We've got an integrator who wants a trackless, battery-driven transfer cart for a heavy fabrication customer. They move 30 t weldments between halls, on concrete with no rails, and an operator walks alongside. We'd build about ten a year. Middle of the market: the price gets compared, but a breakdown with 30 t in the aisle costs them more.

The deck has to be flat with nothing standing proud, at least 3.5 x 2.6 m and no higher than 0.8 m, and the whole cart must stay within 4.8 x 3.4 m. Empty, it has to be under 10 t so their crane can lift it. Loads are rarely centred, so allow 200 mm off the centre line. The floor is up to 30 mm out of true from wheel to wheel, and there's a short 5 degree ramp between the halls. They want at least 25 m/min on a clear run, a creep below 8 m/min for placing, and to turn on the spot with the load on. Their tender fixes 48 V, 11 kW of drive power in all and two hours of loaded driving on the level per charge, from a 220 V, 32 A socket. People work around it, so it must stop by itself for a person or thing in its way, down to something 60 mm high on the floor, and anyone at any corner must be able to stop it.

You know the shop: steel fabrication, with lathes and a medium mill. We can't get a whole frame onto a machine, and ten a year won't pay for moulds or casting patterns. Their own fitters will service it, so they need to reach the drives and get the battery out without taking the cart apart.

# The design

## What 30 t means at the wheels

I allow 8 t for the cart, so 38 t rolls. At 2 % rolling resistance that takes 38 x 9.81 x 0.02 = 7.5 kN on the level. A 5 degree ramp adds 32.5 kN, which makes 40 kN. A crane-set load may stand on four blocks, so each part of the deck must take about 74 kN in one place.

A press-on polyurethane tyre of 450 x 160 carries 5.8 t. Seven would just do; I use eight, as four twin sets. A 450 mm wheel still leaves room for structure under a 700 mm deck.

## Steering without steered wheels

Steered drive units at each corner would turn the cart best, but each needs a slewing drive, its feedback and its control. I choose two fixed, separately driven twin wheels at the rear and two twin casters at the front. The difference in drive speed steers.

The price is turning from rest. I estimate 70 kN m to scrub the tyres and swing the casters under full load. With 45:1 reducers the drives would peak at 54 kN, and on a lever of 1.2 m that gives only 65 kN m of yaw. With 60:1 they give 65 x 60 / 45 = 87 kN m, and still 26 m/min with the motors at their full 2,200 rpm. If left or right is held as the cart starts, the inner wheel runs back at once, but only while no bar or sensor blocks either way: whichever way is chosen, one front corner swings forward.

## Keeping eight tyres on a bad floor

Four rigid corners on a floor 30 mm out would put the load on one diagonal. So the casters sit on a cross rocker that turns 1 degree each way on an 80 mm pin. With swivels 2,160 apart it follows 38 mm.

A free rocker would leave the tipping moment of an off-centre load entirely to the drive wheels. Two gas springs, preloaded to 66 kN at 435 mm from the pivot, hold it level up to 29 kN m, so the casters take a share.

With the casters trailing inward, they carry 38 x 1,300 / 2,450 = 20.2 t, or 5.0 t a tyre. That load stands 150 mm behind the pin's middle, so the pin's rear support takes 198 x (284.5 + 150) / 569 = 151 kN. On a lever of 61 mm that is 9.2 kN m, or 183 MPa in 42CrMo4. The rocker's two webs are 38.1 mm plate, curved over the wheels. I estimate 185 MPa at the inside of that curve, to be confirmed with strain gauges.

## Drive line

Each wheel set has a 5.5 kW motor giving 35 N m, a 60:1 planetary reducer and a 2:1 chain. At 92 % efficiency that is 3,860 N m rated and 8,110 N m peak at the wheel. The pair pulls 34.3 kN rated and 72 kN peak, against 40 kN on the ramp.

A reducer straight on the axle would be simpler, but 8,110 N m is beyond the 5,000 N m peak of this size. The chain halves the torque and lets motor and reducer lie ahead of the axle.

The chain's worst moment is an emergency stop down the ramp: (38 t x 1.3 m/s² + 32.5 kN) / 2 x 225 / 146 = 63 kN, against a breaking load of 160 kN. It puts 4,640 N m on the reducer, against a peak of 5,000. That margin hangs on the estimated stop, so the motors' inertia must be worked out. That pull acts 144 mm outside the axle's inner bearing and bends the 90 mm seat to 127 MPa and twists it to 64 MPa, which suits 42CrMo4. Spherical roller bearings tolerate the small misalignment of welded cheeks.

## A frame we can weld but not machine

Two box girders of 152.4 x 355.6 x 9.5 run lengthwise. With the whole load at mid-span between the pivot and the drive axle, each sees 294 x 2.6 / 4 / 2 = 96 kN m, or 115 MPa in S355. With the load 200 mm off the centre line, the nearer one takes 72 % of it and sees 166 MPa. Cross webs, side girders and a 19 mm deck complete the grid.

At ten a year, nearly everything here is sawn section or cut plate, MAG welded. Accurate faces go into smaller pieces: the wheel carriers' cheeks, the fork plates and the fork legs are finished on the mill. Carriers are bolted and dowelled under the frame. After welding, the pivot bores and the casters' ring seats are cut with portable tools, and some screw and dowel holes are drilled in jigs.

Housings, cores and spacers are turned from C45. Thin covers, brackets and boxes are cut and folded.

## Stopping for what is in the way

Two 125 N m spring-applied brakes give 2 x 125 x 120 / 0.225 = 133 kN at the tread. Counting the rotors' inertia, I estimate 1.69 m/s² on the level. From first touch, with 6 mm of switch travel and 0.08 s of delay, the cart runs 44 mm at 15 m/min and 96 mm at 26 m/min.

A sprung touch bar across each end gives way by 70 mm. That is enough at 15 m/min but not at 26, and a longer stroke would push the bar further out. So each end also has two scanning sensors, dipped 12 degrees. They stop the cart for anything seen within 1 m and watch an outer field to about 1.84 m.

A low thing slips under the scan before the stop field, so any break of the outer field cuts the speed to 15 m/min. Higher speed returns only after 8 s of clear, straight travel. For what slides in under the scan at full speed, the bar's stroke must still grow to about 130 mm, as a stop down the ramp takes 6 + 35 + 72 = 113 mm. The cart is then 4.41 m long, its front clears only 2.9 degrees, and the front bar's plungers must move in between the casters, out of their swing. The bar's lower edge is 52.5 mm above the floor.

Each corner has a stop button, and a fifth is on the side panel. All drop both contactors and both brakes.

## Power and cables

Twenty-four 2 V, 480 Ah cells stand in one tray between the girders. At 26 m/min on the level the cart needs 7.5 kN x 0.43 m/s = 3.2 kW. At an estimated 70 % overall efficiency that is about 96 A, or 5 h nominal.

The charger draws about 17 A. A fan clears the battery's gas while it charges. Power parts sit on one aluminium plate in a vented box with a lid. End cables run through steel tubes on the centre line, clear of rocker and casters, and no cable crosses a moving joint.

## Building and reaching it

The frame is welded and painted first. The rocker comes up from below and its pin goes in from the battery bay. Wheel units and gear motors follow, then bars and sensors, then electrics and battery.

Four screwed hatches open the deck. The rear one uncovers brakes, motors, foot bolts, chain adjusters and a window over each chain. The battery lifts out by four eyes.

## Check against the brief

- **Payload:** girders and pin met by the sums above, at 166 MPa against 355 and 183 against 650; the axle's fatigue under its pressed wheels to be worked out; the rocker, and the deck and hatches under a 74 kN block, to be tested. One side-hatch rib with its 300 mm of plate would see 74 x 863 / 4 / 31.8 = 500 MPa, against 345 at this thickness, so the ribs must be closer or deeper.
- **Deck and size:** met. The deck is 4.0 x 3.0 m less its cut corners, flush, at 700 mm. Overall it is about 4.29 x 3.04 m with screw heads and handles.
- **Mass:** met at about 8 t against 10, to be weighed. Four corner lugs take the crane.
- **Load 200 mm off centre:** not shown on a level floor: 5.7 t on the worst tyre in straight travel, against 5.8, fails if the cart weighs over 8.6 t. Missed in a turn on the spot: the casters swing 139 mm aside, and one of their tyres can take (186 x 1.219 + 29) / 2.16 / 2 = 59 kN, or 6.0 t, for which they must be rated. Missed when the floor tilts the rocker against the load: the drive tyres then take 59 + 29 kN m between them, and one can reach about 6.9 t. The drive tyres must be rated for that, and will need wider carriers.
- **Floor 30 mm out:** met, 38 mm with the casters in line and 32 mm at the least.
- **Ramp:** pull met, at 1.17 times rated force; motor heating to be tested. Ground clearance missed on a sharp ramp. The rear clears a 3.6 degree break, but the front only 3.0 with the casters trailing inward, or 3.3 and 2.9 with the longer bars, and the skirts touch at a sharp 5 degree crest. Foot and crest must be eased.
- **Speeds:** met, 26 and 6 m/min against 25 and 8.
- **Turning on the spot, loaded:** met by estimate, 87 kN m against 70, to be tested. Wider drive tyres will scrub more, and must stay within the 87.
- **Supply:** 48 V, 11 kW and the 220 V socket met. Two hours met by calculation, to be tested.
- **Stopping by itself:** met ahead for what the sensors sweep, to be tested with a low block at full speed, and for the braked tyres' grip down the ramp. Missed for a low thing that slides in under the scan at 26 m/min. Missed too where the floor dips 30 mm: a 60 mm thing overlaps the bar by only 7.5 on a level floor, so there it passes under until the bar gets a lower, yielding edge. The long sides have no sensors and rely on the operator. Each needs a touch bar too, its stroke worked out for the front corners' swing in a turn. It has 200 mm a side within the 3.4 m, and must leave the charge inlet, pendant socket and isolator handle free.
- **Stop from any corner:** met.
- **Service access:** met. To take out a whole drive, though, the cart must be lifted, as it comes out from below. After a breakdown, a handle on the left side opens both brakes for towing.
- **Cost:** not costed, to be done before release.

## Next steps

The model below has none of these changes yet, and all four steps hold up its release.

1. Design and test the bars at ends and sides.
2. Choose drive and caster tyres, and work out scrub, axle, reducer, chain and brakes with them.
3. Ask the buyer whether the ramp's foot and crest can be eased.
4. Stiffen the hatches.

design.py (build123d, millimetres) builds the pieces and their assembly, and ends with product, the parts list, where each made piece names the folder of its shop programs. Its other words: bodies: what moves as one, the first standing still; joins: how the copies of a body hold; joints: a tree, each at 0 in the pose drawn; stops: copies that meet at the end of a range; couples: gears, screws, belts and cables; followers: pushed along until they touch; rolls: how it runs on the floor; springs: their two ends; cables: drawn only; order: each copy with the way it comes from, and how far; show: about six seconds of the product at work; along: threaded on before the wire is fixed; carries: the load of its use; yearly: how many are made in a year; spec: the ratings, loads, sizes and flows of such a product; drives: what moves each axis; tools: tool points with their payload. Part 1 of 5:

FILE: design.py
"""Trackless battery transfer cart for 30 t. x runs across it, y along it; the casters are at -y (front), the controls at +x (right, as one faces the front)."""
import math

from build123d import *


# ---------------------------------------------------------------- stock
THIN, SHEET, FLAT, SKIN, PLATE, HEAVY = 1.9, 3.04, 6.35, 9.53, 19.05, 31.75  # sheet and plate
FOIL, SLAB = 0.91, 38.1
TRAY_T, MOUNTING_T = 4.76, 7.94
FOLD = {THIN: 3.5, SHEET: 3.5, TRAY_T: 5}  # inside radius of the folds in each thickness
WALL = 9.525  # of the frame's box sections
LEAD_IN = 1  # chamfer on seats, bores and shaft ends

# ---------------------------------------------------------------- body
WIDTH, LENGTH, HEIGHT = 3000, 4000, 700
CORNER, CLEARANCE = 150, 50
AXLE_Y, BAY_Y = 1300, 570
INNER_X, INNER_Y, UNDER_DECK = WIDTH / 2 - SKIN, LENGTH / 2 - SKIN, HEIGHT - PLATE
WELD_VEE = SKIN * math.tan(math.radians(22.5))  # the skin's plates meet at their inner edges
SIDE_END, FRONT_END = LENGTH / 2 - CORNER - WELD_VEE, WIDTH / 2 - CORNER - WELD_VEE
ARCH_Z, ARCH_R, COVER_R, COVER_SCREW_R, COVER_LOW_SCREW = 247, 320, 375, 350, 72
LUG_R, LUG_EYE, LUG_OUT, LUG_TAIL, LUG_DEEP = 50, 50, 55, 300, 150
STOP_Z, STOP_WINDOW, STOP_TUBE, STOP_DEEP, POCKET_WALL = 350, 130, 139.7, 32, 4.763
LAMP_Z, LAMP_FLANGE, LAMP_SCREW_R, LAMP_BARREL, LAMP_BEZEL, LAMP_LENS, LAMP_DEEP = 412, 220, 97, 90, 112, 72, 90
LAMP_HAND_HOLE = 170  # behind the flange: a hand reaches the junction box's plugs
SENSOR_X, SENSOR_Z, SENSOR_WINDOW, SENSOR_SIZE = 880, 412, (55, 95), (50, 86, 65)
SENSOR_HEAD, SENSOR_DIP = (40, 36), 12  # a half-round head stands proud, so that its fan opens along the panel; the fan dips onto the floor
STOP_FIELD, FLOOR_BAND = 1000, 20  # an echo within this band above or below the level counts as floor; each sensor is taught its fields after fitting
WARNING_FIELD, FLOOR_FIELD = ((SENSOR_Z + s * FLOOR_BAND) / math.tan(math.radians(SENSOR_DIP)) for s in (-1, 1))  # their ends, ahead of the panel
SENSOR_SCREWS, SENSOR_TAP_DEEP = [(v, -48) for v in (-20, 20)], 15
LEDGE_LENGTH, LEDGE_Z, LEDGE_OUT, LEDGE_LIP, LEDGE_BACK = 2640, 173, 70, 26, 52
LEDGE_SCREW_Z, LEDGE_PITCH, LEDGE_SCREWS = 204, 203, 13
RECESS_AT, RECESS_SIZE, RECESS_R, RECESS_TUBE, RECESS_DEEP, TRIM = (165, 300), (244, 180), 40, (254, 203.2), 50, 10
PANEL_HOLE = 22.3  # IEC 60947-5-1 mounting hole
PANEL_SPOTS = [(-70, 35), (-35, -38), (0, 35), (35, -38), (70, 35)]  # lamp, reset, key, stop, selector
METER_AT, METER_SIZE, METER_BODY, METER_SCREW = (-427, 428), (145, 50), (110, 40, 50), 64
INLET_AT, INLET_SIZE, INLET_BODY, INLET_SCREW = (158, 133), (124, 98), 60, 52
SOCKET_AT, SOCKET_D, SOCKET_BODY, SOCKET_SCREW = (272, 130), 64, 36, 25
VENTS, VENT_SIZE = [(-134, 274), (-31, 274)], (110, 10)
LABEL_AT, LABEL_SIZE, RATING_AT, RATING_SIZE = (267, 550), (410, 100), (-437, 165), (175, 90)
REFLECTOR_AT, REFLECTOR_SIZE = (-84, 556), (236, 80)
AERIAL_AT, AERIAL_STUD = (400, 480), 20  # on the left side
RELEASE_AT, RELEASE_BODY, RELEASE_SCREW, RELEASE_CABLE_DEEP = (-430, 430), (60, 85), 40, 70  # the brakes' hand release, on the left side
RELEASE_LEVER, RELEASE_LOCK = (22, 200, 10), (36, 19)

# ---------------------------------------------------------------- frame
GIRDER_X, GIRDER_W, GIRDER_H = 450, 152.4, 355.6
BEAM_W, BEAM_H, SIDE_GIRDER_HALF, END_BEAM_HALF = 101.6, 152.4, 1840, 1340
GIRDER_Z, BEAM_Z, BEAM_X, BEAM_Y = UNDER_DECK - GIRDER_H, UNDER_DECK - BEAM_H, INNER_X - BEAM_W, INNER_Y - BEAM_W
WEB_STEP, WEB_ARCH = 280, 480  # a web stands this far to each side of an axle, and arches over the wheels
WEB_GAP, NOTCH_GAP = WEB_STEP - PLATE / 2, 1.5  # a notch takes a box section at its widest: it lies on the floor, and the weld bridges the gaps beside it
BRACE_X, BRACE_SNIPE, PIVOT_WEB_HOLE_X = 100, 15, 215  # on each side of the pivot a tie and two ribs take the casters' fore-and-aft thrust up into the deck
PIVOT_RIB_Z, PIVOT_RIB_END, PIVOT_RIB_DEEP = (85, 360, 660), 30, 120
TIE_TOE, TIE_ARCH_Z, TIE_ARCH_R = 15, 435, 100  # the tie's lower edge runs out softly along the webs
BELLY_Z = 70
FLOOR_Z = BELLY_Z + SKIN
CONDUIT_Z, CONDUIT_D, CONDUIT_WALL, CONDUIT_FROM, CONDUIT_LENGTH = 580, 50.8, 3.175, 555, 1065
SHELF_Z, SHELF_W, SHELF_H, SHELF_WALL, SHELF_HALF = 470, 76.2, 38.1, 3.175, 1200
HATCH_GAP, HATCH_SCREW_Y, HATCH_SCREW_X, HATCH_EYE_Y = 2, 450, 38, 420
HATCH_OUTER_SCREW = INNER_X - BEAM_W / 2
RIB_L, RIB_H, RIB_X = 720, 60, (GIRDER_X + GIRDER_W / 2 + BEAM_X) / 2
DRIVE_HATCH_X, DRIVE_HATCH_END = 900, AXLE_Y + WEB_STEP  # opens over brakes, motors, foot bolts, jack screws and chains
DRIVE_HATCH_Y = (BAY_Y + DRIVE_HATCH_END) / 2
HATCH_RIBS = [(0, 0, 6, 125), (RIB_X, 0, 3, 300), (-RIB_X, 0, 3, 300), (0, DRIVE_HATCH_Y, 4, 230)]  # middle, count and pitch; the whole load may stand on the battery hatch
LANDING_SIZE, DRIVE_LANDING_X = (340, 50), (GIRDER_X + GIRDER_W / 2 + DRIVE_HATCH_X) / 2  # bars on the bay webs widen the seats of the side hatches and the drive hatch
LANDINGS = [(u * x, y) for x, y in ((RIB_X, SKIN - BAY_Y), (RIB_X, BAY_Y - SKIN), (DRIVE_LANDING_X, BAY_Y + SKIN)) for u in (1, -1)]
HATCH_PLUG = (16, 16)  # set screws keep water and swarf out of the lifting eyes' holes
CAP_INSET = 5  # leaves room for the bead
GROMMET_HOLE, GROMMET_BORE, RELEASE_HOLE_X = 100, 88, WIDTH / 2 - RELEASE_CABLE_DEEP - 5
FAN_AT, FAN_SIZE, FAN_DEEP, FAN_BORE, FAN_PITCH = (200, 605), 120, 38, 114, 105  # blows the battery's gas out from under its hatch

# ---------------------------------------------------------------- wheels and their bearings
TYRE_D, TYRE_W, BAND_BORE, BAND_D, TWIN = 450, 160, 305, 325, 85  # press-on band tyre; TWIN is half the twins' distance
AXLE_Z, CROWN_R = TYRE_D / 2, 500  # a crowned tread scrubs less, and takes a cross-fall without loading its edge
CORE_D = BAND_BORE + 0.08  # the band is sold with a bore of 304.8, 0.28 under its core; it is drawn stretched on it
BUSH_TIGHT, SEAL_TIGHT = 0.08, 0.3  # oversize of pressed bushes, and of rubber-cased seals
BEARING_BORE, BEARING_D, BEARING_T, BEARING_SHOULDER = 90, 160, 32.5, 146  # ISO 355 30218
CUP_SEAT = BEARING_D - 0.08  # R7
SPACER_D, SPACER_L, SEAL_W = 120, 20, 12
SEAT_DEEP = BEARING_T + SEAL_W + 3
WASHER_D, WASHER_T, END_SCREW, END_TAP_DEEP = 120, 12, 20, 40
LOCK_WASHER, FOOT_WASHER = (21.4, 30.7, 3), (17, 30, 3)  # DIN 25201 and ISO 7089: bore, outside, thickness

# ---------------------------------------------------------------- drive
DRIVE_X, WHEEL_SEAT, WHEEL_TIGHT, AXLE_COLLAR, HUB_HOLE, HUB_HOLE_R = 1200, 100, 0.08, 112, 25, 110
SPROCKET_SEAT, SPROCKET_SHOULDER, SPROCKET_L = 85, 258, 107
WHEEL_KEY, SPROCKET_KEY, REDUCER_KEY = (28, 16, 125, 10), (22, 14, 100, 9), (18, 11, 110, 7)  # DIN 6885 A: width, height, length, depth in the shaft
AXLE_BEARING_W = 48  # sealed spherical roller bearing 22218-2RS: it aligns itself in the welded cheeks, and doesn't spread them
WHEEL_IN, WHEEL_OUT = TWIN - TYRE_W / 2, TWIN + TYRE_W / 2
BEARING_BACK = WHEEL_OUT + SPACER_L + AXLE_BEARING_W
CHEEK_IN, CHEEK_R, CHEEK_SEAT, CHEEK_SLOT = 178, 145, 30, BEARING_D + 4  # the finished wheel set goes in and out through the slots
HOUSING_IN, HOUSING_END, HOUSING_SPIGOT, HOUSING_FLANGE, HOUSING_FLANGE_T = 180, 252, 200, 270, 26
HOUSING_NECK, HOUSING_SCREW_R, HOUSING_SCREWS, NECK_SEAL, HOUSING_BORE = 170, 117.5, 5, 110, BEARING_D + 0.04  # G7: the housing slides over the standing ring
PAD_Z, PAD_FROM, PAD_TO = BEAM_Z - HEAVY, 790, 1480
PAD_RIBS = (-CHEEK_IN - HEAVY / 2, 60)  # the outer cheek stands under the side girder
CARRIER_Z, CARRIER_SIZE = PAD_Z - PLATE, (550, 480)
CARRIER_BOLTS = [(u, v) for u in (-242, 242) for v in (-200, 200)]
CARRIER_DOWELS, DOWEL_D, DOWEL_L = [(-120, -205), (120, 205)], 16, 40
CHAIN_PITCH, CHAIN_ROLLER, CHAIN_INNER, CHAIN_LINK, CHAIN_PIN, CHAIN_W, CHAIN_H, TOOTH_W = 38.1, 25.4, 25.4, 37.9, 14.6, 53.4, 33.4, 24.1  # ISO 606 24B-1
CHAIN_JOINT = 6.6  # the connecting link's pins stand so much further out
SMALL_TEETH, LARGE_TEETH, SMALL_HUB, LARGE_HUB, CHAIN_LINKS = 12, 24, 100, 132, 46
SMALL_R, LARGE_R = (CHAIN_PITCH / 2 / math.sin(math.pi / teeth) for teeth in (SMALL_TEETH, LARGE_TEETH))
CHAIN_X = DRIVE_X - SPROCKET_SHOULDER - SPROCKET_L + TOOTH_W / 2


def chain_centres():
    """The distance between the sprockets at which the chain closes."""
    centres = CHAIN_LINKS * CHAIN_PITCH / 3
    for _ in range(20):
        lean = math.asin((SMALL_R - LARGE_R) / centres)
        wrapped = SMALL_TEETH * (0.5 + lean / math.pi) + LARGE_TEETH * (0.5 - lean / math.pi)
        centres = (CHAIN_LINKS - wrapped) * CHAIN_PITCH / 2 / math.cos(lean)
    return centres


CHAIN_CENTRES = chain_centres()
REDUCER_RATIO, REDUCER_Z, REDUCER_SHAFT, SMALL_SPROCKET_L = 60, 195, 60, 120
REDUCER_Y = AXLE_Y - math.sqrt(CHAIN_CENTRES ** 2 - (AXLE_Z - REDUCER_Z) ** 2)
FOOT_H, FOOT_T, FOOT_HALF = 150, 22, 174
FOOT_BOLTS = [(v, w) for v in (-152, 152) for w in (-82, -182)]  # across the reducer, and along it from the chain
FOOT_MIDDLE = sum(w for _, w in FOOT_BOLTS) / len(FOOT_BOLTS)
REDUCER_PAD_Z, REDUCER_PAD_TO, TENSION_TRAVEL = REDUCER_Z + FOOT_H, 905, 40  # the travel takes up two links
REDUCER_NOSE = -50  # it ends outside the chain's guard
JACK_AT, JACK_L = (CHAIN_X + FOOT_MIDDLE, REDUCER_PAD_Z - FOOT_T / 2), 120
MOTOR_FACE, MOTOR_L, MOTOR_D, MOTOR_FLANGE, MOTOR_FLANGE_T, MOTOR_PILOT, MOTOR_SCREW_R = -277, 410, 240, 250, 16, 180, 150
MOTOR_SHAFT, BRAKE_SHAFT, BRAKE_D, BRAKE_L, BRAKE_SCREW_R, BRAKE_DISC = 38, 30, 215, 76, 98, 174
TERMINAL_X, TERMINAL_OUT, TERMINAL_PITCH = 250, 160, 30
RELEASE_HEAD = (30, 75, 30)  # on each brake: the bell crank that its release cable pulls
GUARD_W, GUARD_LOW, GUARD_LIP, GUARD_SCREW, GUARD_SPLIT, GUARD_PLAY = 84, 53, 60, 16, 210, 0.5  # the connecting link passes with 8 to spare on either side
GUARD_HUBS = [(REDUCER_Y, REDUCER_Z, SMALL_HUB + TENSION_TRAVEL + 12), (AXLE_Y, AXLE_Z, LARGE_HUB + 16)]
DRIVE_WEB_FACE = AXLE_Y - WEB_STEP - PLATE / 2
GUARD_FRONT, GUARD_REAR = REDUCER_Y - 120, AXLE_Y + 185
GUARD_PATH = [(GUARD_FRONT - GUARD_LIP, REDUCER_PAD_Z - THIN / 2), (GUARD_FRONT, REDUCER_PAD_Z - THIN / 2), (GUARD_FRONT, GUARD_LOW + 80), (GUARD_FRONT + 80, GUARD_LOW),
              (GUARD_REAR - 90, GUARD_LOW), (GUARD_REAR, GUARD_LOW + 90), (GUARD_REAR, PAD_Z - THIN / 2), (GUARD_REAR + GUARD_LIP, PAD_Z - THIN / 2)]
GUARD_SCREW_Y = (GUARD_FRONT - 35, GUARD_REAR + 35)
CHAIN_WINDOW_Y, CHAIN_WINDOW, CHAIN_COVER, CHAIN_COVER_SCREW = 895, (70, 160), (90, 216), 94  # over the upper span, under the drive hatch: the slack is seen and felt here, and the chain oiled

# ---------------------------------------------------------------- casters and rocker
CASTER_X, TRAIL = 1080, 150  # swinging both casters round under full load takes about 40 kN of the drives' 72, rolling included
SLEEVE_D, SLEEVE_COLLAR, PIN_NOSE = 106, (BEARING_SHOULDER - 2, 10), (3, 6)  # the collar keeps the sleeve within 1 of the axis, and the pin's nose takes up 3
FORK_IN, FORK_Z, FORK_LONG, FORK_BOSS, FORK_PILOT, FORK_SEAT = 2 * TWIN, 475, 290, 75, 150, 31
FORK_OUT, LEG_HALF = FORK_IN + HEAVY, FORK_LONG / 2 - 10
LEG_SCREW_Y, LEG_SINK, EDGE_TAP_DEEP, LEG_CLAMPS = (-105, -35, 35, 105), (26, 17), 36, [(-200, 190), (-20, 170)]
RING_BORE, RING_D, RING_W, RING_TRACK, RING_INNER_R, RING_OUTER_R, RING_SCREWS, RING_SINK = 210, 380, 40, 297.3, 120, 175, 16, 13  # crossed roller ring
ADAPTER_D, ADAPTER_T, ADAPTER_BORE, PILOT_H = 278, 8, 120, 10
RING_Z = FORK_Z + FORK_SEAT + ADAPTER_T
SEAT_D, SEAT_RECESS, SEAT_BORE, SEAT_CLAMP, SEAT_NOSE = RING_D + 0.2, 5, 316, (175, 130), 225
SEAT_TOP, SEAT_RIB_X, SEAT_RIB_H = RING_Z + RING_W - SEAT_RECESS + SLAB, 205, 48  # a rib on each side of the ring keeps its seat flat
ROCKER_IN, ROCKER_LOW, ROCKER_NECK, ROCKER_KNEE, ROCKER_HIGH = 204, 75, 545, 724, 650
NECK_R, KNEE_Z, KNEE_R, ARM_X, ARM_R = 60, 335, 240, 895, 120  # the goose neck's inside curves, ground smooth after cutting
ROCKER_WALL_X, ROCKER_INSET = 645, 10  # both flanges run on through the neck to a wall, which brings the trailing caster's twist into the closed box
ROCK = 1  # the casters follow 38 of twist in the floor; at the stop a front corner has sunk 31 of its 50
PIVOT_Z, PIVOT_D, BOSS_D, BOSS_COLLAR, BUSH_D, BUSH_FLANGE, BUSH_FLANGE_T = 190, 80, 140, 156, 100, 125, 7.5
ROCKER_BOSS_IN, ROCKER_BOSS_L, FRAME_BOSS_IN, FRAME_BOSS_L = 190, 60, 264, 41
THRUST_WASHER_AT = FRAME_BOSS_IN - FLAT
ROCKER_STOP_X, ROCKER_STOP_SIZE, ROCKER_STOP_Z = 435, (90, 500), GIRDER_Z - PLATE
ROCKER_TOP = PIVOT_Z + (ROCKER_STOP_Z - PIVOT_Z) * math.cos(math.radians(ROCK)) - (ROCKER_STOP_X + ROCKER_STOP_SIZE[0] / 2) * math.sin(math.radians(ROCK))
# Two preloaded buffers keep the rocker level up to 29 kN m, so that the casters take their share of a lopsided load. An uneven floor overcomes them before a wheel of the empty cart lifts.
BUFFER_D, BUFFER_L, BUFFER_ROD, BUFFER_STROKE, BUFFER_SCREW_R, BUFFER_TAP_DEEP, BUFFER_SHELF_W = 120, 118, 75, 25, 40, 16, 200  # ISO 11901
BUFFER_GAP, BUFFER_SHIM = 0.2, TRAY_T  # the gap lets the pivot pin in without the buffers' preload
BUFFER_Z = ROCKER_STOP_Z - BUFFER_GAP - BUFFER_L

# ---------------------------------------------------------------- touch bars
BAR_Z, BAR_H, BAR_W, BAR_WALL, BAR_OUT, BAR_HALF, BAR_TIP = 98, 88.9, 63.5, 1.6, 140, 1374, 1490
BAR_GAP, BAR_MITRE, BAR_STROKE, GUIDE_X = BAR_OUT - BAR_W, 22.5, BAR_OUT - LEDGE_OUT, 1000  # the bar gives way until it is flush with the ledge
BAR_SOCKET_D, BAR_SCREW_Z, BAR_TAP_DEEP, BAR_SOCKET_FACE = 49, 17, 12, BAR_OUT - BAR_WALL
BAR_PIN_D, BAR_PIN_L, BAR_PIN_AT, PLUNGER_NOSE, NOSE_HOLE, NOSE_DEEP = 8, 45, BAR_GAP + 18, 23, 25, 36  # the bar swings on two pins when one end is struck
BAR_SAG = (NOSE_HOLE - PLUNGER_NOSE) / 2  # it rests on the plungers
WING_L = (BAR_TIP - BAR_HALF) * math.sqrt(2)
FRONT_BUSH, REAR_BUSH = (35, 39, 26, 47, 2), (20, 23, 21.5, 30, 1.5)  # ISO 3547: bore, outside, length, flange and its thickness
GUIDE_D, GUIDE_FLANGE, GUIDE_FLANGE_T, GUIDE_SCREW_R, GUIDE_BORE_DEEP, GUIDE_L = 55, 90, 7, 37, 175, 197
GUIDE_NOSE = BAR_GAP - BAR_STROKE - FRONT_BUSH[4]
SPRING_WIRE, SPRING_D, SPRING_COILS, SPRING_FREE, SPRING_FITTED = 2.2, 27.5, 26, 240, 150  # 51 N at rest, 91 N at full stroke
SPRING_SEAT, CAM_FACE, PLUNGER_TAP_DEEP = GUIDE_NOSE - GUIDE_BORE_DEEP, GUIDE_NOSE - GUIDE_L - REAR_BUSH[4], 22
CAM_D, CAM_BORE, CAM_FLOOR, CAM_LIFT, CAM_ANGLE = 64, GUIDE_D + 3, 8, 5, 30
CAM_FOOT, CAM_END = CAM_FACE + 2, CAM_FACE + BAR_STROKE + 9  # the roller stands over CAM_FACE: the contacts open after 3 of the bar's stroke, and are forced apart after 6
SWITCH_SHELF, SWITCH_SIZE, SWITCH_NOSE, SWITCH_PITCH, SWITCH_NUT = 58, (30, 60, 30), (18, 18), 1, (24, 4)
SWITCH_Z = SWITCH_SHELF + SWITCH_NOSE[1] / 2  # the switch is screwed down by half turns until its roller bears on the cam, and locked by its nut
SWITCH_STEM, SWITCH_ROLLER, SWITCH_COLLAR, SWITCH_TRAVEL = 10, (12, 5), SWITCH_Z + 10, (-0.5, 6.5)

# ---------------------------------------------------------------- battery and electrics
CELL_SIZE, CELL_POLE, CELL_POLE_D, CELL_POLE_H, CELL_COLUMNS, CELL_ROWS = (119, 198, 450), 55, 28, 20, 6, 4
TRAY_X, TRAY_Y, TRAY_H = CELL_SIZE[0] * CELL_COLUMNS / 2 + FOLD[TRAY_T], CELL_SIZE[1] * CELL_ROWS / 2 + 1, 430
TRAY_EYE, TRAY_EYE_X, TRAY_EYE_Z, TRAY_EAR = 30, 325, 555, 32  # the eyes stand clear above the poles; the hatch over the ears keeps the battery down
TRAY_GUIDE_Y, TRAY_GUIDE_Z, TRAY_GUIDE_W = TRAY_Y + FLAT + 3, (350, 560, 655), 60  # the battery is lowered between four guides, which hold it fore and aft
PLUG_AT, PLUG_SIZE, PLUG_SCREW, PLUG_EAR = (-100, 435), (60, 180, 90), 42, 5
BOX_X, BOX_W, BOX_L, BOX_H, BOX_LIP, MOUNT_H, MOUNT_STUD = -990, 680, 1100, 330, 35, 20, 23
BOX_Z = FLOOR_Z + MOUNT_H
MOUNTING_SIZE, MOUNTING_TOP = (640, 1020), SHEET + MOUNTING_T
BOX_MOUNTS = [(u * 300, v * 300) for u in (-1, 1) for v in (-1, 1)]
LID_SCREWS = [(u, v * (BOX_L / 2 - 22)) for v in (1, -1) for u in (-280, 0, 280)]
LID_EAVES, BOX_VENT, BOX_VENT_Z, BOX_VENTS, BOX_VENT_PITCH = 12, (70, 4), 270, 24, 25  # slots in the upright walls, under the edge of a closed lid
ENTRY_Y, ENTRY_Z, ENTRY_CUT, ENTRY_SCREW = 475, 219, (128, 76), 50
MOTOR_LANES, SUPPLY_LANES, SUPPLY_Z = [ENTRY_Y + 18 * (k - 2.5) for k in range(6)], [ENTRY_Y + 30 * (k - 1.5) for k in range(4)], 240
DEVICE_FOOT, POST_H = 4, 20
# Devices on the mounting plate: width, length, height; places; terminal posts
CONTROLLER = ((180, 220, 72), [(190, 245), (-90, 245)], [(50, 95), (0, 95), (-50, 95), (50, -95), (0, -95), (-50, -95)])
FUSE = ((50, 130, 40), [(210, -330)], [(0, -45), (0, 45)])
BRANCH_FUSE = ((40, 70, 35), [(170, 65), (100, 65)], [(0, -22), (0, 22)])
CHARGE_FUSE = (BRANCH_FUSE[0], [(130, -385)], BRANCH_FUSE[2])
ISOLATOR = ((70, 110, 60), [(60, -262)], [(0, -40), (0, 40)])
ISOLATOR_SHAFT, ISOLATOR_SHAFT_Z, ISOLATOR_SOCKET, HANDLE_SCREW = 10, 35, 20, 28
HANDLE_AT = (-ISOLATOR[1][0][1], BOX_Z + MOUNTING_TOP + ISOLATOR_SHAFT_Z)
CONTACTOR = ((70, 110, 75), [(230, -85), (110, -85)], [(0, -38), (0, 38), (22, 0)])
SHUNT = ((40, 130, 30), [(-80, -350)], [(0, -45), (0, 45)])
CONVERTER = ((100, 190, 50), [(-210, -395)], [(30, 75), (30, 35), (-30, 75)])
SAFETY_RELAY = ((90, 110, 100), [(-255, -170)], [(u, v) for u in (-22, 22) for v in (-40, -13, 13, 40)])
TERMINALS = ((180, 40, 45), [(-80, -165)], [(25 * (k - 3), 0) for k in range(7)])
RECEIVER = ((90, 140, 55), [(-240, 30)], [(25, -50), (0, 10), (-25, -30)])
DEVICES = [CONTROLLER, FUSE, BRANCH_FUSE, CHARGE_FUSE, ISOLATOR, CONTACTOR, SHUNT, CONVERTER, SAFETY_RELAY, TERMINALS, RECEIVER]
BOARD_AT, BOARD_SIZE, BOARD_T, BOARD_INSET, STANDOFF_H = (-60, -40), (210, 110), 1.6, 6, 10
BOARD_HOLES = [(u * (BOARD_SIZE[0] / 2 - BOARD_INSET), v * (BOARD_SIZE[1] / 2 - BOARD_INSET)) for u in (-1, -1 / 3, 1 / 3, 1) for v in (-1, 1)]
BOARD_TERMINALS = {"J1": (-86, -46), "J2": (-66, 46), "J3": (0, -46), "J4": (66, -46), "J5": (0, 46), "J6": (66, 46), "J7": (-57, -46)}
CHARGER_AT, CHARGER_SIZE = (900, 158), (400, 300, 220)
EARTH_AT, EARTH_LUG_T, EARTH_LUG_L = (1280, 230), 0.8, 15
CHARGER_SCREWS = [(u * (CHARGER_SIZE[0] / 2 - 40), v * (CHARGER_SIZE[1] / 2 + 15)) for u in (-1, 1) for v in (-1, 1)]
JUNCTION_SIZE, JUNCTION_SCREW, JUNCTION_PORT, JUNCTION_Y = (220, 110, 60), 122, 14, 130
JUNCTION_Z, JUNCTION_PORTS = BEAM_Z + BEAM_H / 2, [24 * (k - 3.5) for k in range(8)]

# Middle lines of the folded pieces
LEDGE_PATH = [(SHEET / 2, LEDGE_Z + LEDGE_BACK), (SHEET / 2, LEDGE_Z), (LEDGE_OUT - SHEET / 2, LEDGE_Z), (LEDGE_OUT - SHEET / 2, LEDGE_Z - LEDGE_LIP)]
SENSOR_BRACKET_PATH = [(SENSOR_SIZE[0] / 2 + 45, -SKIN - SHEET / 2), (SENSOR_SIZE[0] / 2 + SHEET / 2, -SKIN - SHEET / 2), (SENSOR_SIZE[0] / 2 + SHEET / 2, -70)]
SWITCH_BRACKET_PATH = [(-GUIDE_FLANGE / 2, -SKIN - GUIDE_FLANGE_T - TRAY_T / 2), (SWITCH_SHELF - TRAY_T / 2, -SKIN - GUIDE_FLANGE_T - TRAY_T / 2), (SWITCH_SHELF - TRAY_T / 2, CAM_FACE - 28)]
TRAY_PATH = [(-TRAY_X - TRAY_T / 2, TRAY_H), (-TRAY_X - TRAY_T / 2, TRAY_T / 2), (TRAY_X + TRAY_T / 2, TRAY_T / 2), (TRAY_X + TRAY_T / 2, TRAY_H)]
BOX_PATH = [(-(BOX_W - SHEET) / 2, BOX_H), (-(BOX_W - SHEET) / 2, SHEET / 2), ((BOX_W - SHEET) / 2, SHEET / 2), ((BOX_W - SHEET) / 2, BOX_H)]
BOX_END_PATH = [((BOX_L - SHEET) / 2, SHEET), ((BOX_L - SHEET) / 2, BOX_H - SHEET / 2), (BOX_L / 2 - BOX_LIP, BOX_H - SHEET / 2)]

BOTH = (1, -1)
HALF_TURNS = [Rot(0, 0, 0), Rot(0, 0, 180)]
UP = (Align.CENTER, Align.CENTER, Align.MIN)
DOWN = (Align.CENTER, Align.CENTER, Align.MAX)


# ================================================================ sketches that several pieces share
def circle_of(radius, count, start=0.0):
    return [(radius * math.cos(math.radians(start + 360 * k / count)), radius * math.sin(math.radians(start + 360 * k / count))) for k in range(count)]


def outline(points):
    """A polygon whose corners may carry a radius as a third number."""
    with BuildSketch() as sketch:
        corners = [p[:2] for p in points]
        area = sum(a[0] * b[1] - a[1] * b[0] for a, b in zip(corners, corners[1:] + corners[:1]))
        Polygon(*(corners if area > 0 else corners[::-1]), align=None)
        for x, y, *radius in points:
            if radius:
                fillet(sketch.vertices().sort_by_distance((x, y, 0))[0], radius[0])
    return sketch.sketch


def mirrored(half):
    return half + [(-x, *rest) for x, *rest in reversed(half)]


def lathe_section(steps, bores=()):
    """Half the section of a round piece, in the XZ plane. steps and bores: (diameter, from, to), rising along z; every outside corner has a lead-in."""
    inner = [(d / 2, z) for d, *ends in bores for z in ends] or [(0, steps[0][1]), (0, steps[-1][2])]
    corners = [(d / 2, z) for d, *ends in steps for z in ends] + inner[::-1]
    points = []
    for before, here, after in zip(corners[-1:] + corners, corners, corners[1:] + corners[:1]):
        a, b = Vector(here) - Vector(before), Vector(after) - Vector(here)
        if a.cross(b).Z > 0 and here[0] > 0 and min(a.length, b.length) > 2.2 * LEAD_IN:
            points += [tuple(Vector(here) - a.normalized() * LEAD_IN)[:2], tuple(Vector(here) + b.normalized() * LEAD_IN)[:2]]
        else:
            points.append(here)
    return Plane.XZ * outline(points)


def fold_section(path, thickness):
    """The section of a folded sheet about its middle line, in the XZ plane."""
    ways = [(Vector(b) - Vector(a)).normalized() for a, b in zip(path, path[1:])]
    sides = {1: [], -1: []}
    for point, before, after in zip(path, ways[:1] + ways, ways + ways[-1:]):
        across = Vector(-before.Y - after.Y, before.X + after.X) / (1 + before.dot(after))
        turn = before.cross(after).Z
        for side, points in sides.items():
            radius = [FOLD[thickness] + thickness * (turn * side < 0)] if abs(turn) > 1e-6 else []
            points.append((*tuple(Vector(point) + across * side * thickness / 2)[:2], *radius))
    return Plane.XZ * outline(sides[1] + sides[-1][::-1])


def box_section(width, height, wall):
    with BuildSketch() as section:
        RectangleRounded(width, height, 2 * wall)
        RectangleRounded(width - 2 * wall, height - 2 * wall, wall, mode=Mode.SUBTRACT)
    return section.sketch


def holes(diameter, places):
    with BuildSketch() as sketch:
        with Locations(*places):
            Circle(diameter / 2)
    return sketch.sketch


def beside(centre, step):
    return [(centre[0] + s * step, centre[1]) for s in BOTH]


def arch(centre, radius):
    with BuildSketch() as sketch:
        with BuildLine():
            Polyline((centre - radius, ARCH_Z), (centre - radius, CLEARANCE), (centre + radius, CLEARANCE), (centre + radius, ARCH_Z))
            ThreePointArc((centre + radius, ARCH_Z), (centre, ARCH_Z + radius), (centre - radius, ARCH_Z))
        make_face()
    return sketch.sketch


def web_outline(lower_half):
    """A cross web, notched from above for the main girders, with a hole on whose floor the conduit lies."""
    outer, inner = GIRDER_X + GIRDER_W / 2 + NOTCH_GAP, GIRDER_X - GIRDER_W / 2 - NOTCH_GAP
    notch = [(outer, UNDER_DECK), (outer, GIRDER_Z, 16), (inner, GIRDER_Z, 16), (inner, UNDER_DECK)]
    return outline(mirrored(lower_half + [(BEAM_X, UNDER_DECK)] + notch)) - holes(CONDUIT_D + 1, [(0, CONDUIT_Z + 0.5)])


COVER_SCREWS = [(u, ARCH_Z + v) for u, v in circle_of(COVER_SCREW_R, 12)[:7]] + beside((0, COVER_LOW_SCREW), COVER_SCREW_R)
LEDGE_HOLES = [(LEDGE_PITCH * (k - (LEDGE_SCREWS - 1) / 2), LEDGE_SCREW_Z) for k in range(LEDGE_SCREWS)]
LAMP_SCREWS, GUIDE_SCREWS = circle_of(LAMP_SCREW_R, 4), circle_of(GUIDE_SCREW_R, 4, 45)
BEZEL_SCREWS, BEZEL_TAP_DEEP = circle_of((LAMP_BARREL + LAMP_BEZEL) / 4, 3, 90), 6
HOUSING_HOLES, MOTOR_SCREWS, BRAKE_SCREWS = circle_of(HOUSING_SCREW_R, HOUSING_SCREWS + 1, -30)[:HOUSING_SCREWS], circle_of(MOTOR_SCREW_R, 4, 45), circle_of(BRAKE_SCREW_R, 3)
RING_INNER_HOLES, RING_OUTER_HOLES = circle_of(RING_INNER_R, RING_SCREWS), circle_of(RING_OUTER_R, RING_SCREWS)
HUB_HOLES = circle_of(HUB_HOLE_R, 8, 22.5)
CHAIN_COVER_SCREWS = [(0, s * CHAIN_COVER_SCREW) for s in BOTH]
SEAT_CLAMPS = [(u * SEAT_CLAMP[0], v * SEAT_CLAMP[1]) for u in BOTH for v in BOTH]
LEG_SCREWS = [(u * (FORK_IN + HEAVY / 2), v) for u in BOTH for v in LEG_SCREW_Y]
BUFFER_SCREWS = circle_of(BUFFER_SCREW_R, 4, 45)
GROMMETS = beside((0, REDUCER_Z), TERMINAL_X) + [(-RELEASE_HOLE_X, RELEASE_AT[1])]
FAN_SCREWS = [(FAN_AT[0] + u * FAN_PITCH / 2, FAN_AT[1] + v * FAN_PITCH / 2) for u in BOTH for v in BOTH]
BATTERY_HATCH_SCREWS = [(u * (GIRDER_X - HATCH_SCREW_X), v * HATCH_SCREW_Y) for u in BOTH for v in BOTH]
SIDE_HATCH_SCREWS = [(u, v * HATCH_SCREW_Y) for u in (GIRDER_X + HATCH_SCREW_X, HATCH_OUTER_SCREW) for v in BOTH]
DRIVE_HATCH_SCREWS = [(u * GIRDER_X, DRIVE_HATCH_Y + v * HATCH_SCREW_Y) for u in BOTH for v in BOTH]


def device_screws(size):
    return [(u * (size[0] / 2 - 10), -u * (size[1] / 2 + 8)) for u in BOTH]


HATCH_EYES = [(x, y + v * HATCH_EYE_Y) for x, y in [(0, 0), *beside((0, 0), (GIRDER_X + INNER_X - HATCH_GAP / 2) / 2), (0, DRIVE_HATCH_Y)] for v in BOTH]
DEVICE_SCREWS = [(x + u, y + v) for size, places, _ in DEVICES for x, y in places for u, v in device_screws(size)]


# ================================================================ frame
def make_main_girder():
    with BuildPart() as girder:
        extrude(box_section(GIRDER_W, GIRDER_H, WALL), amount=BEAM_Y, both=True)
        with Locations(*[Location((u * HATCH_SCREW_X, GIRDER_H / 2, v * HATCH_SCREW_Y), (-90, 0, 0)) for u in BOTH for v in BOTH]):
            Hole(4, 1.5 * WALL)  # M8, spotted through the hatches and tapped once the frame is welded
        with Locations(*[Location((0, GIRDER_H / 2, -y), (-90, 0, 0)) for _, y in DRIVE_HATCH_SCREWS[:2]]):
            Hole(4, 1.5 * WALL)
    return girder.part


def make_side_girder():
    with BuildPart() as girder:
        extrude(box_section(BEAM_W, BEAM_H, WALL), amount=SIDE_GIRDER_HALF, both=True)
        with Locations(*[Location((0, BEAM_H / 2, v * HATCH_SCREW_Y), (-90, 0, 0)) for v in BOTH]):
            Hole(4, 1.5 * WALL)  # M8, spotted through the hatch and tapped once the frame is welded
        with Locations(*[Location((-BEAM_W / 2, 0, -JUNCTION_Y + v * JUNCTION_SCREW), (0, -90, 0)) for v in BOTH]):
            Hole(3, 1.5 * WALL)  # M6 for a junction box
    return girder.part


def make_end_beam():
    with BuildPart() as beam:
        extrude(box_section(BEAM_W, BEAM_H, WALL), amount=END_BEAM_HALF, both=True)
        with Locations(*[Location((BEAM_W / 2, 0, v * JUNCTION_SCREW), (0, 90, 0)) for v in BOTH]):
            Hole(3, 1.5 * WALL)  # M6 for a junction box
    return beam.part


def make_girder_cap():
    with BuildPart() as cap:
        with BuildSketch():
            add(outline(mirrored([(GIRDER_W / 2 - CAP_INSET, CAP_INSET, 2 * WALL - CAP_INSET), (GIRDER_W / 2 - CAP_INSET, GIRDER_H - BEAM_H)])))
        extrude(amount=SHEET)
    return cap.part


def make_beam_cap():
    with BuildPart() as cap:
        with BuildSketch():
            RectangleRounded(BEAM_W - 2 * CAP_INSET, BEAM_H - 2 * CAP_INSET, 2 * WALL - CAP_INSET)
        extrude(amount=SHEET)
    return cap.part


def make_pivot_web():
    with BuildPart() as web:
        with BuildSketch():
            add(web_outline([(580, ROCKER_LOW, 60), (780, WEB_ARCH, 60), (BEAM_X, WEB_ARCH)]))
            add(holes(BOSS_D + 1, [(0, PIVOT_Z)]), mode=Mode.SUBTRACT)
            add(holes(170, beside((0, 450), PIVOT_WEB_HOLE_X)), mode=Mode.SUBTRACT)
        extrude(amount=PLATE)
    return web.part


def make_pivot_tie():
    with BuildPart() as tie:
        with BuildSketch():
            add(outline(mirrored([(WEB_GAP - TIE_TOE, TIE_ARCH_Z, TIE_ARCH_R), (WEB_GAP - TIE_TOE, GIRDER_Z), (WEB_GAP, GIRDER_Z),
                                  (WEB_GAP, UNDER_DECK - BRACE_SNIPE), (WEB_GAP - BRACE_SNIPE, UNDER_DECK)])))
        extrude(amount=SKIN)
    return tie.part


def make_pivot_rib():
    low, knee, top = PIVOT_RIB_Z
    with BuildPart() as rib:
        with BuildSketch():
            add(outline([(0, low), (PIVOT_RIB_END, low), (PIVOT_RIB_DEEP, knee, 100), (PIVOT_RIB_END, top), (0, top)]))
        extrude(amount=SKIN)
    return rib.part


def make_drive_web():
    with BuildPart() as web:
        with BuildSketch():
            add(web_outline([(PAD_FROM - 40, 230, 40), (PAD_FROM - 10, WEB_ARCH, 20), (BEAM_X, WEB_ARCH)]))
            add(holes(170, beside((0, 450), 180)), mode=Mode.SUBTRACT)
            add(holes(16, beside((0, JACK_AT[1]), JACK_AT[0])), mode=Mode.SUBTRACT)  # M16 for the jack screws
        extrude(amount=PLATE)
    return web.part


def make_bay_web():
    with BuildPart() as web:
        with BuildSketch():
            add(web_outline([(INNER_X, FLOOR_Z), (INNER_X, BEAM_Z), (BEAM_X, BEAM_Z, 16)]))
            add(holes(130, [(0, PIVOT_Z)]), mode=Mode.SUBTRACT)  # the pivot pin goes in through here
            add(holes(GROMMET_HOLE, GROMMETS), mode=Mode.SUBTRACT)
            add(holes(260, beside((0, 340), 1130)), mode=Mode.SUBTRACT)  # airs the bays
            add(holes(FAN_BORE, [FAN_AT]) + holes(4, FAN_SCREWS), mode=Mode.SUBTRACT)  # M4 for the fan; the other web's hole is its outlet
        extrude(amount=SKIN)
    return web.part


def make_frame_boss():
    with BuildPart() as boss:
        collar = WEB_STEP + PLATE / 2 - FRAME_BOSS_IN
        revolve(lathe_section([(BOSS_D, 0, collar), (BOSS_COLLAR, collar, FRAME_BOSS_L)], [(PIVOT_D, 0, FRAME_BOSS_L)]), Axis.Z)
    return boss.part


def make_rocker_stop():
    with BuildPart() as stop:
        with BuildSketch():
            RectangleRounded(*ROCKER_STOP_SIZE, 5)
        extrude(amount=PLATE)
    return stop.part


def make_drive_pad():
    with BuildPart() as pad:
        with BuildSketch():
            add(outline([(x, y * WEB_GAP) for x, y in ((PAD_FROM, -1), (PAD_TO, -1), (PAD_TO, 1), (PAD_FROM, 1))]))
            with Locations((DRIVE_X, 0)):
                add(holes(20, CARRIER_BOLTS), mode=Mode.SUBTRACT)  # M20
                add(holes(DOWEL_D - 0.03, CARRIER_DOWELS), mode=Mode.SUBTRACT)
            add(holes(8, [(CHAIN_X + u * GUARD_SCREW, v * (GUARD_SCREW_Y[1] - AXLE_Y)) for u in BOTH for v in BOTH]), mode=Mode.SUBTRACT)  # M8 for the guard, either hand
        extrude(amount=HEAVY)
    return pad.part


def make_pad_rib():
    with BuildPart() as rib:
        with BuildSketch():
            add(outline(mirrored([(WEB_GAP - 15, 0), (WEB_GAP, 15), (WEB_GAP, BEAM_H - 15), (WEB_GAP - 15, BEAM_H)])))
        extrude(amount=PLATE)
    return rib.part


def make_reducer_pad():
    with BuildPart() as pad:
        with BuildSketch():
            with Locations((GIRDER_X + GIRDER_W / 2, BAY_Y + SKIN / 2)):
                Rectangle(REDUCER_PAD_TO - GIRDER_X - GIRDER_W / 2, DRIVE_WEB_FACE - BAY_Y - SKIN / 2, align=Align.MIN)
            with Locations(*[(CHAIN_X + w, REDUCER_Y + v) for v, w in FOOT_BOLTS]):
                SlotCenterToCenter(TENSION_TRAVEL, 18, rotation=90, mode=Mode.SUBTRACT)
            add(holes(8, beside((CHAIN_X, GUARD_SCREW_Y[0]), GUARD_SCREW)), mode=Mode.SUBTRACT)  # M8 for the guard
            with Locations((CHAIN_X, CHAIN_WINDOW_Y)):
                RectangleRounded(*CHAIN_WINDOW, 15, mode=Mode.SUBTRACT)
                add(holes(8, CHAIN_COVER_SCREWS), mode=Mode.SUBTRACT)  # M8
        extrude(amount=PLATE)
    return pad.part


def make_conduit():
    with BuildPart() as tube:
        with BuildSketch():
            Circle(CONDUIT_D / 2)
            Circle(CONDUIT_D / 2 - CONDUIT_WALL, mode=Mode.SUBTRACT)
        extrude(amount=CONDUIT_LENGTH)
    return tube.part


def make_cable_shelf():
    with BuildPart() as shelf:
        with BuildSketch():
            Polygon((0, 0), (SHELF_W, 0), (SHELF_W, SHELF_WALL), (SHELF_WALL, SHELF_WALL), (SHELF_WALL, SHELF_H), (0, SHELF_H), align=None)
        extrude(amount=SHELF_HALF, both=True)
    return shelf.part


def make_belly_plate():
    with BuildPart() as plate:
        with BuildSketch():
            Rectangle(2 * INNER_X, 2 * BAY_Y + SKIN + 30)
            add(holes(8, [(CHARGER_AT[0] + u, CHARGER_AT[1] + v) for u, v in CHARGER_SCREWS]), mode=Mode.SUBTRACT)  # M8
            add(holes(10, [(BOX_X + u, v) for u, v in BOX_MOUNTS]), mode=Mode.SUBTRACT)
            add(holes(6, [EARTH_AT]), mode=Mode.SUBTRACT)  # M6 for the earth, on a spot kept free of paint
            add(holes(30, [(u * 500, v * 250) for u in BOTH for v in BOTH]), mode=Mode.SUBTRACT)  # drains
        extrude(amount=SKIN)
    return plate.part


def make_deck_panel():
    with BuildPart() as panel:
        with BuildSketch():
            add(outline(mirrored([(INNER_X, BAY_Y), (INNER_X, SIDE_END), (FRONT_END, INNER_Y)])))
        extrude(amount=PLATE)
    return panel.part


def make_rear_deck_panel():
    with BuildPart() as panel:
        with BuildSketch():
            add(outline(mirrored([(DRIVE_HATCH_X, DRIVE_HATCH_END, 3), (DRIVE_HATCH_X, BAY_Y), (INNER_X, BAY_Y), (INNER_X, SIDE_END), (FRONT_END, INNER_Y)])))
        extrude(amount=PLATE)
    return panel.part


def hatch(left, right, screws, front=-BAY_Y, rear=BAY_Y):
    with BuildPart() as plate:
        with BuildSketch():
            with Locations(((left + right) / 2, (front + rear) / 2)):
                RectangleRounded(right - left, rear - front - 2 * HATCH_GAP, 3)
                add(holes(HATCH_PLUG[0], [(0, v * HATCH_EYE_Y) for v in BOTH]), mode=Mode.SUBTRACT)  # M16 for lifting eyes
        extrude(amount=PLATE)
        with Locations(*[(x, y, PLATE) for x, y in screws]):
            CounterSinkHole(4.5, 9, counter_sink_angle=90)
    return plate.part


def make_hatch_rib():
    with BuildPart() as rib:
        with BuildSketch():
            add(outline(mirrored([(RIB_L / 2 - 2 * RIB_H, -RIB_H, 100), (RIB_L / 2, -12), (RIB_L / 2, 0)])))
        extrude(amount=PLATE)
    return rib.part


def make_hatch_landing():
    with BuildPart() as bar:
        with BuildSketch():
            Rectangle(*LANDING_SIZE, align=(Align.CENTER, Align.MAX))
        extrude(amount=SKIN)
    return bar.part


def make_battery_hatch():
    return hatch(HATCH_GAP / 2 - GIRDER_X, GIRDER_X - HATCH_GAP / 2, BATTERY_HATCH_SCREWS)


def make_side_hatch():
    return hatch(GIRDER_X + HATCH_GAP / 2, INNER_X - HATCH_GAP, SIDE_HATCH_SCREWS)


def make_drive_hatch():
    return hatch(HATCH_GAP - DRIVE_HATCH_X, DRIVE_HATCH_X - HATCH_GAP, DRIVE_HATCH_SCREWS, BAY_Y, DRIVE_HATCH_END)


def make_tray_guide():
    low, knee, top = TRAY_GUIDE_Z
    back = TRAY_GUIDE_Y + TRAY_GUIDE_W
    with BuildPart() as guide:
        with BuildSketch():
            add(outline([(TRAY_GUIDE_Y, low), (back, low), (back, top), (back - 25, top), (TRAY_GUIDE_Y, knee, 100)]))
        extrude(amount=PLATE)
    return guide.part

# ================================================================ skin: x along the wall, y up from the floor, z outward
def wall_outline(left, right):
    return outline([(left, CLEARANCE), (right, CLEARANCE), (right, HEIGHT), (left, HEIGHT)])


def make_wheel_skirt():  # the side is welded from three plates
    with BuildPart() as skirt:
        with BuildSketch():
            add(wall_outline(BAY_Y, SIDE_END))
            add(arch(AXLE_Y, ARCH_R), mode=Mode.SUBTRACT)
            add(holes(8, [(AXLE_Y + u, v) for u, v in COVER_SCREWS]), mode=Mode.SUBTRACT)  # M8
        extrude(amount=SKIN)
    return skirt.part


def make_control_skirt():
    with BuildPart() as skirt:
        with BuildSketch():
            add(wall_outline(-BAY_Y, BAY_Y))
            with Locations(RECESS_AT):
                RectangleRounded(*RECESS_SIZE, RECESS_R, mode=Mode.SUBTRACT)
            with Locations(METER_AT):
                RectangleRounded(METER_BODY[0] + 1, METER_BODY[1] + 1, 2, mode=Mode.SUBTRACT)
            with Locations(*VENTS):
                SlotOverall(*VENT_SIZE, rotation=90, mode=Mode.SUBTRACT)
            add(holes(INLET_BODY + 1, [INLET_AT]), mode=Mode.SUBTRACT)
            add(holes(SOCKET_BODY + 1, [SOCKET_AT]), mode=Mode.SUBTRACT)
            add(holes(4, beside(METER_AT, METER_SCREW) + beside(INLET_AT, INLET_SCREW) + beside(SOCKET_AT, SOCKET_SCREW)), mode=Mode.SUBTRACT)  # M4
        extrude(amount=SKIN)
    return skirt.part


def make_plain_skirt():
    with BuildPart() as skirt:
        with BuildSketch():
            add(wall_outline(-BAY_Y, BAY_Y))
            add(holes(17, [AERIAL_AT]), mode=Mode.SUBTRACT)
            add(holes(2 * ISOLATOR_SHAFT, [HANDLE_AT]) + holes(4, beside(HANDLE_AT, HANDLE_SCREW)), mode=Mode.SUBTRACT)  # M4
            add(holes(RELEASE_BODY[0] + 1, [RELEASE_AT]) + holes(4, beside(RELEASE_AT, RELEASE_SCREW)), mode=Mode.SUBTRACT)  # M4
        extrude(amount=SKIN)
    return skirt.part


def make_end_panel():
    with BuildPart() as panel:
        with BuildSketch():
            add(wall_outline(-FRONT_END, FRONT_END))
            with Locations((0, LAMP_Z)):
                Circle(LAMP_HAND_HOLE / 2, mode=Mode.SUBTRACT)
                add(holes(6, LAMP_SCREWS), mode=Mode.SUBTRACT)  # M6
            with Locations(*beside((0, SENSOR_Z), SENSOR_X)):
                RectangleRounded(*SENSOR_WINDOW, 4, mode=Mode.SUBTRACT)
            with Locations(*beside((0, BAR_Z), GUIDE_X)):
                Circle(GUIDE_D / 2 + 0.25, mode=Mode.SUBTRACT)
                add(holes(8, GUIDE_SCREWS), mode=Mode.SUBTRACT)  # M8
            add(holes(6, LEDGE_HOLES), mode=Mode.SUBTRACT)  # M6
        extrude(amount=SKIN)
    return panel.part


def make_corner_plate():
    half = CORNER / math.sqrt(2) - WELD_VEE
    with BuildPart() as plate:
        with BuildSketch():
            add(wall_outline(-half, half))
            with Locations((0, STOP_Z)):
                RectangleRounded(STOP_WINDOW, STOP_WINDOW, 5, mode=Mode.SUBTRACT)
            with Locations((0, HEIGHT - LUG_R)):
                Rectangle(PLATE + 0.5, 2 * LUG_R, mode=Mode.SUBTRACT)
        extrude(amount=SKIN)
    return plate.part


def make_lifting_lug():
    with BuildPart() as lug:
        with BuildSketch():
            with BuildLine():
                Polyline((LUG_OUT, HEIGHT), (-SKIN, HEIGHT), (-SKIN, UNDER_DECK), (-LUG_TAIL, UNDER_DECK), (-LUG_TAIL, UNDER_DECK - 40),
                         (-SKIN, UNDER_DECK - LUG_DEEP), (-SKIN, HEIGHT - 2 * LUG_R), (LUG_OUT, HEIGHT - 2 * LUG_R))
                ThreePointArc((LUG_OUT, HEIGHT - 2 * LUG_R), (LUG_OUT + LUG_R, HEIGHT - LUG_R), (LUG_OUT, HEIGHT))
            make_face()
            add(holes(LUG_EYE, [(LUG_OUT, HEIGHT - LUG_R)]), mode=Mode.SUBTRACT)
        extrude(amount=PLATE)
    return lug.part


def make_stop_pocket():
    with BuildPart() as pocket:
        extrude(box_section(STOP_TUBE, STOP_TUBE, POCKET_WALL), amount=STOP_DEEP)
    return pocket.part


def make_stop_plate():
    with BuildPart() as plate:
        with BuildSketch():
            RectangleRounded(STOP_TUBE + 12, STOP_TUBE + 12, 10)
            Circle(PANEL_HOLE / 2, mode=Mode.SUBTRACT)
        extrude(amount=SHEET)
    return plate.part


def make_panel_pocket():
    with BuildPart() as pocket:
        extrude(box_section(*RECESS_TUBE, POCKET_WALL), amount=RECESS_DEEP)
    return pocket.part


def make_control_panel():
    with BuildPart() as panel:
        with BuildSketch():
            RectangleRounded(RECESS_TUBE[0] + 12, RECESS_TUBE[1] + 12, 10)
            add(holes(PANEL_HOLE, PANEL_SPOTS), mode=Mode.SUBTRACT)
        extrude(amount=SHEET)
    return panel.part


def make_wheel_cover():
    with BuildPart() as cover:
        with BuildSketch():
            add(arch(0, COVER_R))
            add(holes(9, COVER_SCREWS), mode=Mode.SUBTRACT)
        extrude(amount=SHEET)
    return cover.part


def make_lamp_flange():
    with BuildPart() as flange:
        with BuildSketch():
            Circle(LAMP_FLANGE / 2)
            Circle(LAMP_BARREL / 2 + 0.25, mode=Mode.SUBTRACT)
            add(holes(6.6, LAMP_SCREWS) + holes(3.4, BEZEL_SCREWS), mode=Mode.SUBTRACT)
        extrude(amount=SHEET)
    return flange.part


def blank_plate(size):
    with BuildPart() as plate:
        with BuildSketch():
            RectangleRounded(*size, 4)
        extrude(amount=FOIL)
    return plate.part


def make_label_plate():
    return blank_plate(LABEL_SIZE)


def make_rating_plate():
    return blank_plate(RATING_SIZE)


def make_ledge():
    with BuildPart() as ledge:
        extrude(fold_section(LEDGE_PATH, SHEET), amount=LEDGE_LENGTH / 2, both=True)
        extrude(Plane.YZ * holes(6.6, LEDGE_HOLES), amount=SHEET, mode=Mode.SUBTRACT)
    return ledge.part


def make_sensor_bracket():
    with BuildPart() as bracket:
        extrude(fold_section(SENSOR_BRACKET_PATH, SHEET), amount=45, both=True)
        extrude(Plane.YZ * Rot(0, 0, SENSOR_DIP) * holes(5.5, SENSOR_SCREWS), amount=SENSOR_SIZE[0], mode=Mode.SUBTRACT)
    return bracket.part


# ================================================================ touch bars
def mitred_bar(start, end, start_mitre, end_mitre):
    """A length of the bar's tube along z; x points to the body, and start and end are measured on the outer face."""
    reach = [BAR_W * math.tan(math.radians(mitre)) for mitre in (start_mitre, end_mitre)]
    with BuildPart() as bar:
        extrude(Pos(0, 0, start) * box_section(BAR_W, BAR_H, BAR_WALL), amount=end - start + BAR_W)
        plan = outline([(-BAR_W / 2, start), (BAR_W / 2, start + reach[0]), (BAR_W / 2, end + reach[1]), (-BAR_W / 2, end)])
        extrude(Plane.XZ * plan, amount=BAR_H, both=True, mode=Mode.INTERSECT)
    return bar.part


def make_touch_bar():
    with BuildPart() as bar:
        add(mitred_bar(-BAR_HALF, BAR_HALF, BAR_MITRE, -BAR_MITRE))
        extrude(Plane.YZ * holes(BAR_SOCKET_D + 1, [(0, s * GUIDE_X) for s in BOTH]), amount=BAR_W, mode=Mode.SUBTRACT)
        extrude(Plane.YZ * holes(6.6, [(v * BAR_SCREW_Z, s * GUIDE_X) for s in BOTH for v in BOTH]), amount=-BAR_W, mode=Mode.SUBTRACT)
    return bar.part


def make_bar_socket():  # pinned to a plunger, and screwed behind the bar's face
    with BuildPart() as socket:
        revolve(lathe_section([(BAR_SOCKET_D, BAR_GAP, BAR_SOCKET_FACE)]), Axis.Z)
        with Locations(Location((0, 0, BAR_GAP), (180, 0, 0))):
            CounterSinkHole(NOSE_HOLE / 2, NOSE_HOLE / 2 + LEAD_IN, NOSE_DEEP, 90)
        extrude(Plane.XZ * holes(BAR_PIN_D + 1, [(0, BAR_PIN_AT)]), amount=BAR_SOCKET_D, both=True, mode=Mode.SUBTRACT)
        with Locations(*[(0, v * BAR_SCREW_Z, BAR_SOCKET_FACE) for v in BOTH]):
            Hole(3, BAR_TAP_DEEP)  # M6
    return socket.part


def make_bar_wing():
    return mitred_bar(0, WING_L, BAR_MITRE, 2 * BAR_MITRE)


def make_wing_cap():
    with BuildPart() as cap:
        with BuildSketch():
            RectangleRounded(BAR_W * math.sqrt(2) - 2, BAR_H - 2, 2 * BAR_WALL)
        extrude(amount=THIN)
    return cap.part


def make_guide_housing():
    back, flange = GUIDE_NOSE - GUIDE_L, -SKIN - GUIDE_FLANGE_T
    with BuildPart() as housing:
        revolve(lathe_section([(GUIDE_D, back, flange), (GUIDE_FLANGE, flange, -SKIN), (GUIDE_D, -SKIN, GUIDE_NOSE)], [(REAR_BUSH[1], back, GUIDE_NOSE)]), Axis.Z)
        with Locations((0, 0, GUIDE_NOSE)):
            CounterSinkHole(FRONT_BUSH[1] / 2, FRONT_BUSH[1] / 2 + LEAD_IN, GUIDE_BORE_DEEP, 90)
        extrude(holes(9, GUIDE_SCREWS), amount=flange, mode=Mode.SUBTRACT)
    return housing.part


def make_plunger():
    step = SPRING_SEAT + SPRING_FITTED
    with BuildPart() as plunger:
        revolve(lathe_section([(REAR_BUSH[0] - 0.1, CAM_FACE, step), (FRONT_BUSH[0] - 0.1, step, BAR_GAP - 2), (PLUNGER_NOSE, BAR_GAP - 2, BAR_PIN_AT + 13)]), Axis.Z)
        extrude(Plane.XZ * holes(BAR_PIN_D, [(0, BAR_PIN_AT)]), amount=PLUNGER_NOSE, both=True, mode=Mode.SUBTRACT)
        with Locations(Location((0, 0, CAM_FACE), (180, 0, 0))):
            Hole(5, PLUNGER_TAP_DEEP)  # M10
    return plunger.part


def make_bar_spring():
    with BuildPart() as spring:
        Cylinder(SPRING_D / 2, SPRING_FITTED, align=UP)
        Hole(SPRING_D / 2 - SPRING_WIRE)
    return spring.part


def make_switch_cam():  # a cup over the guide's tail, which the plunger drives before it; it holds the switch open for the whole stroke, and is the bar's outer stop
    back, low, high = CAM_FACE - CAM_FLOOR, CAM_D / 2, CAM_D / 2 + CAM_LIFT
    crest = CAM_FOOT + CAM_LIFT / math.tan(math.radians(CAM_ANGLE))
    with BuildPart() as cam:
        revolve(Plane.XZ * outline([(0, back), (low - LEAD_IN, back), (low, back + LEAD_IN), (low, CAM_FOOT), (high, crest), (high, CAM_END - LEAD_IN), (high - LEAD_IN, CAM_END), (0, CAM_END)]), Axis.Z)
        with Locations((0, 0, CAM_END)):
            CounterSinkHole(CAM_BORE / 2, CAM_BORE / 2 + LEAD_IN, CAM_END - CAM_FACE, 90)
            Hole(5.5)
    return cam.part


def make_switch_bracket():
    with BuildPart() as bracket:
        extrude(fold_section(SWITCH_BRACKET_PATH, TRAY_T), amount=GUIDE_FLANGE / 2, both=True)
        extrude(holes(GUIDE_D + 1, [(0, 0)]) + holes(9, GUIDE_SCREWS), amount=-40, mode=Mode.SUBTRACT)
        extrude(Plane.YZ * holes(SWITCH_NOSE[0], [(0, CAM_FACE)]), amount=SWITCH_SHELF, mode=Mode.SUBTRACT)  # M18 x 1
    return bracket.part


# ================================================================ drive wheels
def keyseat(key, shaft, middle):
    """The outline of a key, on the floor of its seat in a shaft along z."""
    width, _, length, depth = key
    with BuildSketch(Plane.YZ.offset(shaft / 2 - depth)) as sketch:
        with Locations((0, middle)):
            SlotOverall(length, width, rotation=90)
    return sketch.sketch


def keyway(key, shaft):
    width, height, _, depth = key
    with BuildSketch() as sketch:
        Rectangle(shaft / 2 - depth + height + 0.4, width, align=(Align.MIN, Align.CENTER))
    return sketch.sketch


AXLE_START = 0.5 - SPROCKET_SHOULDER - SPROCKET_L
